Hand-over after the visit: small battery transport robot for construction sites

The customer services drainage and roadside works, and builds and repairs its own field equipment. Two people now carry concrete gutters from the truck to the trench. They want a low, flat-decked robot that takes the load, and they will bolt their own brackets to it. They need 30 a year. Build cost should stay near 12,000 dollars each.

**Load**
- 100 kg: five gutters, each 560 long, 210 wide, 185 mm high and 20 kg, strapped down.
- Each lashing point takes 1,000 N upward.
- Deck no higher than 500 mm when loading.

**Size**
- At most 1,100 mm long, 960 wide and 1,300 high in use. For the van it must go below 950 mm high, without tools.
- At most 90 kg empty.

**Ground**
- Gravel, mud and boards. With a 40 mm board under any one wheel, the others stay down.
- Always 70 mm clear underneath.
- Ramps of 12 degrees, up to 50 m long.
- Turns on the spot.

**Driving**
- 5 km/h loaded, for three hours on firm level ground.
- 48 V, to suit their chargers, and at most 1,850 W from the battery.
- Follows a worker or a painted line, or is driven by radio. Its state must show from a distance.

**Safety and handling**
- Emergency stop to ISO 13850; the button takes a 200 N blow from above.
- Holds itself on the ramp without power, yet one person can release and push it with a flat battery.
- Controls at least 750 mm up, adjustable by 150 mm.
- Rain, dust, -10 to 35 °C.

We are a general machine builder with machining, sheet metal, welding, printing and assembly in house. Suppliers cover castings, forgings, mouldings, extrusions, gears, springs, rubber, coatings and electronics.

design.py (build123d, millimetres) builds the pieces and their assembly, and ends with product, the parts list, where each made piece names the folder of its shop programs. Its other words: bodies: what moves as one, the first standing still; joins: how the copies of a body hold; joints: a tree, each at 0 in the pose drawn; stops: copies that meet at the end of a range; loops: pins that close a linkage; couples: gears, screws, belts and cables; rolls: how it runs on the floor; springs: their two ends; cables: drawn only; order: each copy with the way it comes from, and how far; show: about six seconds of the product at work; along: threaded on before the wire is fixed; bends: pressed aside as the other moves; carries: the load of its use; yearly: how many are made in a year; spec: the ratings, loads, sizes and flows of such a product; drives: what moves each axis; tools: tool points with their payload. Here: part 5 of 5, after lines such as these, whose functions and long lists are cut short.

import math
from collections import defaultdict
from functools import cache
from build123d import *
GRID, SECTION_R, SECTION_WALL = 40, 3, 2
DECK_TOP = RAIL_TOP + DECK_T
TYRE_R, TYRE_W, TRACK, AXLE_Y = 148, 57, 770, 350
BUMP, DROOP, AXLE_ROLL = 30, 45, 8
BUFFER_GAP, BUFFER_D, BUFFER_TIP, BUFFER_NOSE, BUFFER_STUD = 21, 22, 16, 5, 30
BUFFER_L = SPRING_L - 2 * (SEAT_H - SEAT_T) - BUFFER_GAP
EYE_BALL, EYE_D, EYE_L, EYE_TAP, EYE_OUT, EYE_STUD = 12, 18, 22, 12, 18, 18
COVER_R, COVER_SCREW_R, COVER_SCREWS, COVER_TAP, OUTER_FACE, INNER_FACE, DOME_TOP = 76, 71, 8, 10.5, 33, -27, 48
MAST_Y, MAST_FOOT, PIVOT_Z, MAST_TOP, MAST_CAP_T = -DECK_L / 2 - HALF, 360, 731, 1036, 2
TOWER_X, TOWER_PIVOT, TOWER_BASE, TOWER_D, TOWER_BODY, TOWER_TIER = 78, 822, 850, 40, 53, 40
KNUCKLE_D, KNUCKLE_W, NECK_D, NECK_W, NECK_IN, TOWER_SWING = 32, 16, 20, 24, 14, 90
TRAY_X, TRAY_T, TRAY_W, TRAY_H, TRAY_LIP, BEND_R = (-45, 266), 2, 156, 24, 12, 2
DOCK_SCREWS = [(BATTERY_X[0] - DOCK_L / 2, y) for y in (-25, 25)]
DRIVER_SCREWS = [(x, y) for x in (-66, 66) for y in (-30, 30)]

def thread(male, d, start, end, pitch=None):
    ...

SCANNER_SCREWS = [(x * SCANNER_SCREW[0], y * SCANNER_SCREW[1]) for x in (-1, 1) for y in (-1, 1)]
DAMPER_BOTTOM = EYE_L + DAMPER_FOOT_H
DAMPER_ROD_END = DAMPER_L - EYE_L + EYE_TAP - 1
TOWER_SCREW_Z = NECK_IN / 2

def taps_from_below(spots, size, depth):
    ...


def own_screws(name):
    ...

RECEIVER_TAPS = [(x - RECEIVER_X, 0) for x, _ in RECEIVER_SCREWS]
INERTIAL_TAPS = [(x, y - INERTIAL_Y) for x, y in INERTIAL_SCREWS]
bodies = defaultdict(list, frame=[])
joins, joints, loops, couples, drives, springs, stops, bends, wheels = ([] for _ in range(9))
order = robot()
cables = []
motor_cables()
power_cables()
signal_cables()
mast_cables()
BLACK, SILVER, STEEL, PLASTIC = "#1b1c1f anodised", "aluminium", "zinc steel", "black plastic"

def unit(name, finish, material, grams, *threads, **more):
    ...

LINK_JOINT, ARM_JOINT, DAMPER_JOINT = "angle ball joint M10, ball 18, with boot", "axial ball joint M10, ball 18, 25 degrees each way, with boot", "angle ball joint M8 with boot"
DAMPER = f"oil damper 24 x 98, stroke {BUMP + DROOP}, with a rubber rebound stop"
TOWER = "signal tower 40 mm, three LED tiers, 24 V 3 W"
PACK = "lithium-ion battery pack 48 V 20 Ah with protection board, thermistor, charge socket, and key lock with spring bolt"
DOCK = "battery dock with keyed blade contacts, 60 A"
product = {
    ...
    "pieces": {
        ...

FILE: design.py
        "Damper eye": unit(DAMPER_JOINT, STEEL, "steel", 22, thread(False, 8, (EYE_L, 0, 0), (EYE_L - EYE_TAP, 0, 0))),
        "Damper stud": unit(DAMPER_JOINT, STEEL, "steel", 22, thread(True, 8, (0, 0, -EYE_OUT), (0, 0, -EYE_OUT - EYE_STUD))),
        "Damper tube": unit(DAMPER, "black paint", "steel", 140, thread(True, 8, (0, 0, EYE_L - EYE_TAP + 1), (0, 0, DAMPER_BOTTOM))),
        "Damper rod": unit(DAMPER, "chrome", "steel", 62, thread(True, 8, (0, 0, DAMPER_ROD_END), (0, 0, DAMPER_ROD_END - EYE_TAP))),
        "Bump stop": unit(f"tapered urethane rubber bump stop {BUFFER_D} x {BUFFER_L:g}, progressive from 30 N/mm to 2 kN at 10 mm, with M8 stud", "#e3ddc4 rubber", "TPU", 38, thread(True, 8, (0, 0, 0), (0, 0, -BUFFER_STUD))),
        "Clamp lever": unit("adjustable clamp lever M8 x 40", PLASTIC, "zinc", 80, thread(True, 8, (0, 0, 0), (0, 0, -GRID))),
        "Tower body": unit(TOWER, "#eceef0 plastic", "PC", 150, thread(False, 4, (0, NECK_D / 2, TOWER_SCREW_Z), (0, TOWER_D / 2, TOWER_SCREW_Z))),
        "Green lens": unit(TOWER, "#12b56b plastic", "PC", 10),
        "Amber lens": unit(TOWER, "#f08a1c plastic", "PC", 10),
        "Red lens": unit(TOWER, "#d92635 plastic", "PC", 10),
        "Stop button": unit("emergency stop switch 16 mm, two NC contacts, 24 V 3 A", "#d0303a plastic", "PA6", 25, thread(True, 16, (0, 0, 0), (0, 0, -14), 1)),
        "Push button": unit("sealed push switch 12 mm, 24 V 0.2 A", PLASTIC, "PA6", 8, thread(True, 12, (0, 0, 0), (0, 0, -12), 1)),
        "Scanner": unit("planar laser scanner, 5 V 2 W, 40 m", PLASTIC, "PC", 105, *taps_from_below(SCANNER_SCREWS, 3, 8)),
        "Scanner plug": unit("keyed in-line connector, 6 poles, IP67, with fixing lug", PLASTIC, "PA6", 25),
        "Receiver": unit("radio receiver 2.4 GHz, 5 V 0.5 W", PLASTIC, "ABS", 45, *taps_from_below(RECEIVER_TAPS, 3, 8)),
        "Inertial sensor": unit("inertial sensor module, CAN, 5 V 0.5 W", "#c8641e paint", "aluminium", 45, *taps_from_below(INERTIAL_TAPS, 3, 8)),
        "Guide sensor": unit("optical line sensor 150 mm with its own light, reading distance 70 to 130 mm, IP67, CAN, 24 V 3 W", "#d5dee6 plastic", "ABS", 120),
        "Computer": unit("fanless computer with CAN, USB, Ethernet and wireless with an antenna jack, 24 V 15 W", "#3a3d42 paint", "aluminium", 480, *taps_from_below(own_screws("Computer"), 4, 8)),
        "Converter": unit("DC-DC converter 48 V to 24 V 120 W", SILVER, "aluminium", 220, *taps_from_below(own_screws("Converter"), 4, 8)),
        "Contactor": unit("DC contactor 60 V 80 A with mirror contact, coil 24 V 3 W", PLASTIC, "PA6", 160, *taps_from_below(own_screws("Contactor"), 4, 8)),
        "Fuse block": unit("fuse block 58 V with a 40 A and a 5 A fuse and a minus stud", PLASTIC, "PA6", 75, *taps_from_below(own_screws("Fuse block"), 4, 8)),
        "Fuse cap": unit("rubber sealing cap for a window 18 x 40", "black rubber", "rubber EPDM", 6),
        "Backup pack": unit("NiMH backup pack 24 V 0.8 Ah with trickle charger and 5 A fuse", PLASTIC, "ABS", 280, *taps_from_below(own_screws("Backup pack"), 4, 8)),
        # None takes another's plug. A 4-pole plug would enter a 5-pole socket of its own coding, so those differ in coding
        **{f"{name} socket": unit(f"M12 panel socket, {kind}, with its plug and cord grip, IP67", PLASTIC, "PA6", 18, thread(True, 12, (0, 0, 0), (0, 0, -8), 1.5))
           for name, kind in (("Receiver", "D-coded, 4 poles"), ("Sensor", "A-coded, 5 poles"), ("Scanner", "A-coded, 12 poles"),
                              ("Head", "A-coded, 8 poles"), ("Tower", "X-coded, 8 poles"), ("Guide", "B-coded, 5 poles"))},
        "Service socket": unit("M12 Ethernet panel socket with screw cap, IP67", STEEL, "brass", 24, thread(True, 12, (0, 0, 0), (0, 0, -8), 1.5)),
        "Release switch": unit("key switch 16 mm, 24 V 4 A, IP67, key held while on", "chrome", "zinc", 30, thread(True, 16, (0, 0, 0), (0, 0, -12), 1)),
        "Antenna": unit("whip antenna 2.4 and 5 GHz on a sealed bulkhead jack, IP67", PLASTIC, "ABS", 18, thread(True, 6, (0, 0, 0), (0, 0, -7), 0.75)),
        "Braking resistor": unit("braking resistor 6.8 ohm 150 W, 500 W for a minute, in an aluminium case, IP65, with thermal switch", SILVER, "aluminium", 330),
        "Motor driver": unit("two-channel BLDC motor driver, IP67, CAN, 48 V, 15 A and 30 A peak a channel, with a 10 A brake chopper, enable and thermistor inputs and brake terminals",
                             "#30343a paint", "aluminium", 480, *taps_from_below(DRIVER_SCREWS, 4, 8)),
        "Battery": unit(PACK, SILVER, "aluminium", 6200),
        "Battery head": unit(PACK, PLASTIC, "ABS", 380),
        "Battery bolt": unit(PACK, STEEL, "steel", 8),
        "Charge cap": unit(PACK, "black rubber", "rubber EPDM", 3),
        "Dock cap": unit(DOCK, "chrome", "zinc", 8),
        "Battery key": unit(PACK, "chrome", "zinc", 45),
        "Battery dock": unit(DOCK, PLASTIC, "ABS", 220, *[thread(False, 4, (x, y, TRAY_T), (x, y, TRAY_T + 10)) for x, y in DOCK_SCREWS]),
        "Gutter": unit("concrete gutter U-150", "#b9b9b6 paint", "concrete", 20000, prop=True),
        "Webbing": unit("lashing webbing 25 mm", "#f0542c fabric", "fabric", 70),
        "Hook": unit("coated lashing hook 7 mm", "#2f74d0 paint", "steel", 50),
        "Ratchet": unit("lashing ratchet 25 mm", STEEL, "steel", 220),
    },
    "bodies": bodies,
    "joins": joins,
    "joints": joints,
    "stops": stops,
    "loops": loops,
    "couples": couples,
    "drives": drives,
    "springs": springs,
    "bends": bends,
    # 48 V: battery (20 Ah, 50 A, with its key switch) > dock > 40 A fuse > contactor > two drivers (4 mm2; each is set to take 15.5 A from the pack at most)
    # Charging, 54.6 V 5 A: the capped socket in the pack's head, with the pack in the robot or out of it
    # 48 V, ahead of the contactor: 5 A fuse > converter, and > the board's precharge relay and 47 ohm > drivers (0.75 mm2). Every return ends on the fuse block's minus stud
    # The contactor closes once the drivers stand at 90% of the pack's voltage, and only if its mirror contact (in the coil's lead) shows that it had opened
    # 24 V, 5 A: converter > computer, and > control board, which feeds the tower (0.13 A), the guide sensor, the backup pack's charger and the stop circuit
    # Stop, two channels: one contact feeds SAFE (contactor coil, stop relay), the other is the stop relay's return. That relay gives RUN: the drivers' enable and the brakes' supply
    # Braking downhill: what the pack won't take goes to the resistors. Each driver's chopper switches its own in at 56 V, 8.2 A, whether it is enabled or not (4-core cable, 1 mm2):
    # 920 W together and 300 W without end, against 400 W down 15 degrees at full speed. A resistor's thermal switch slows the robot
    # Brakes, 24 V 3 A: RUN > pulse switch > brake relay > bus cable > the drivers' pass-through terminals > motor leads. After 0.3 s they are held at half voltage, 1.5 A
    # Pushing by hand, for 15 minutes, also with the battery flat or out: backup pack > release key switch > release relay > brake relay at rest > brakes. The head's third button
    # works that relay while it is held; its coil is fed through the key and returns through the stop button. The board reads key, button and brake line, and won't drive unless all are at rest
    # 5 V, 0.5 A: control board > receiver and inertial sensor; computer > scanner; each driver > its two Hall boards
    # Motors, brakes, Hall boards and their thermistors: one 11-core lead each (3 x 1.5 mm2, 11 A, 18 A peak), front pair to the left driver, rear pair to the right, which derate from 125 C
    # Each of these ends in a keyed 12 mm plug that passes the shaft's nut and the carrier's bore, so a wheel comes off whole; plugs are drawn as part of their sockets
    # CAN: computer, control board, both drivers, inertial sensor, guide sensor. Push buttons and stop button: grey 8-core cable to the control board
    # No two of the control board's plugs are alike in series and pole count; it has a TVS array at each plug whose CAN lead leaves the case
    # The computer's radio and network lead to the antenna and the capped service socket in the case's rear wall
    "cables": cables,
    "rolls": {"along": [0, -1, 0], "wheels": wheels},
    "tools": [{"on": "Deck plate-1", "at": [0, 0, DECK_TOP], "payload_kg": 100}],
    "carries": [{"on": ["Deck plate-1"], "newtons": 981}],
    "order": order,
    "show": [{"light": True, "move": {"roll": 400}, "seconds": 1},
             {"move": {"roll": 650, "front left damper": BUMP, "front right damper": 5}, "seconds": 0.7, "steady": True},
             {"move": {"roll": 900, "front left damper": 5, "front right damper": BUMP}, "seconds": 0.7, "steady": True},
             {"move": {"roll": 1300, "front left damper": 0, "front right damper": 0, "rear left damper": BUMP, "rear right damper": 5}, "seconds": 1, "steady": True},
             {"move": {"roll": 1600, "rear left damper": 0, "rear right damper": 0, "head height": 150}, "seconds": 1},
             {"move": {"head height": 0, "tower hinge": TOWER_SWING}, "seconds": 0.8},
             {"move": {"tower hinge": 0, "mast fold": -90}, "seconds": 1}],
    "spec": {"grams": 70000, "size": [996, TRACK + 2 * DOME_TOP, MAST_TOP], "volts": 48, "watts": 1850,
             "loads": [{"on": "Anchor-1", "newtons": 1000, "way": [0, 0, 1]}]},
}
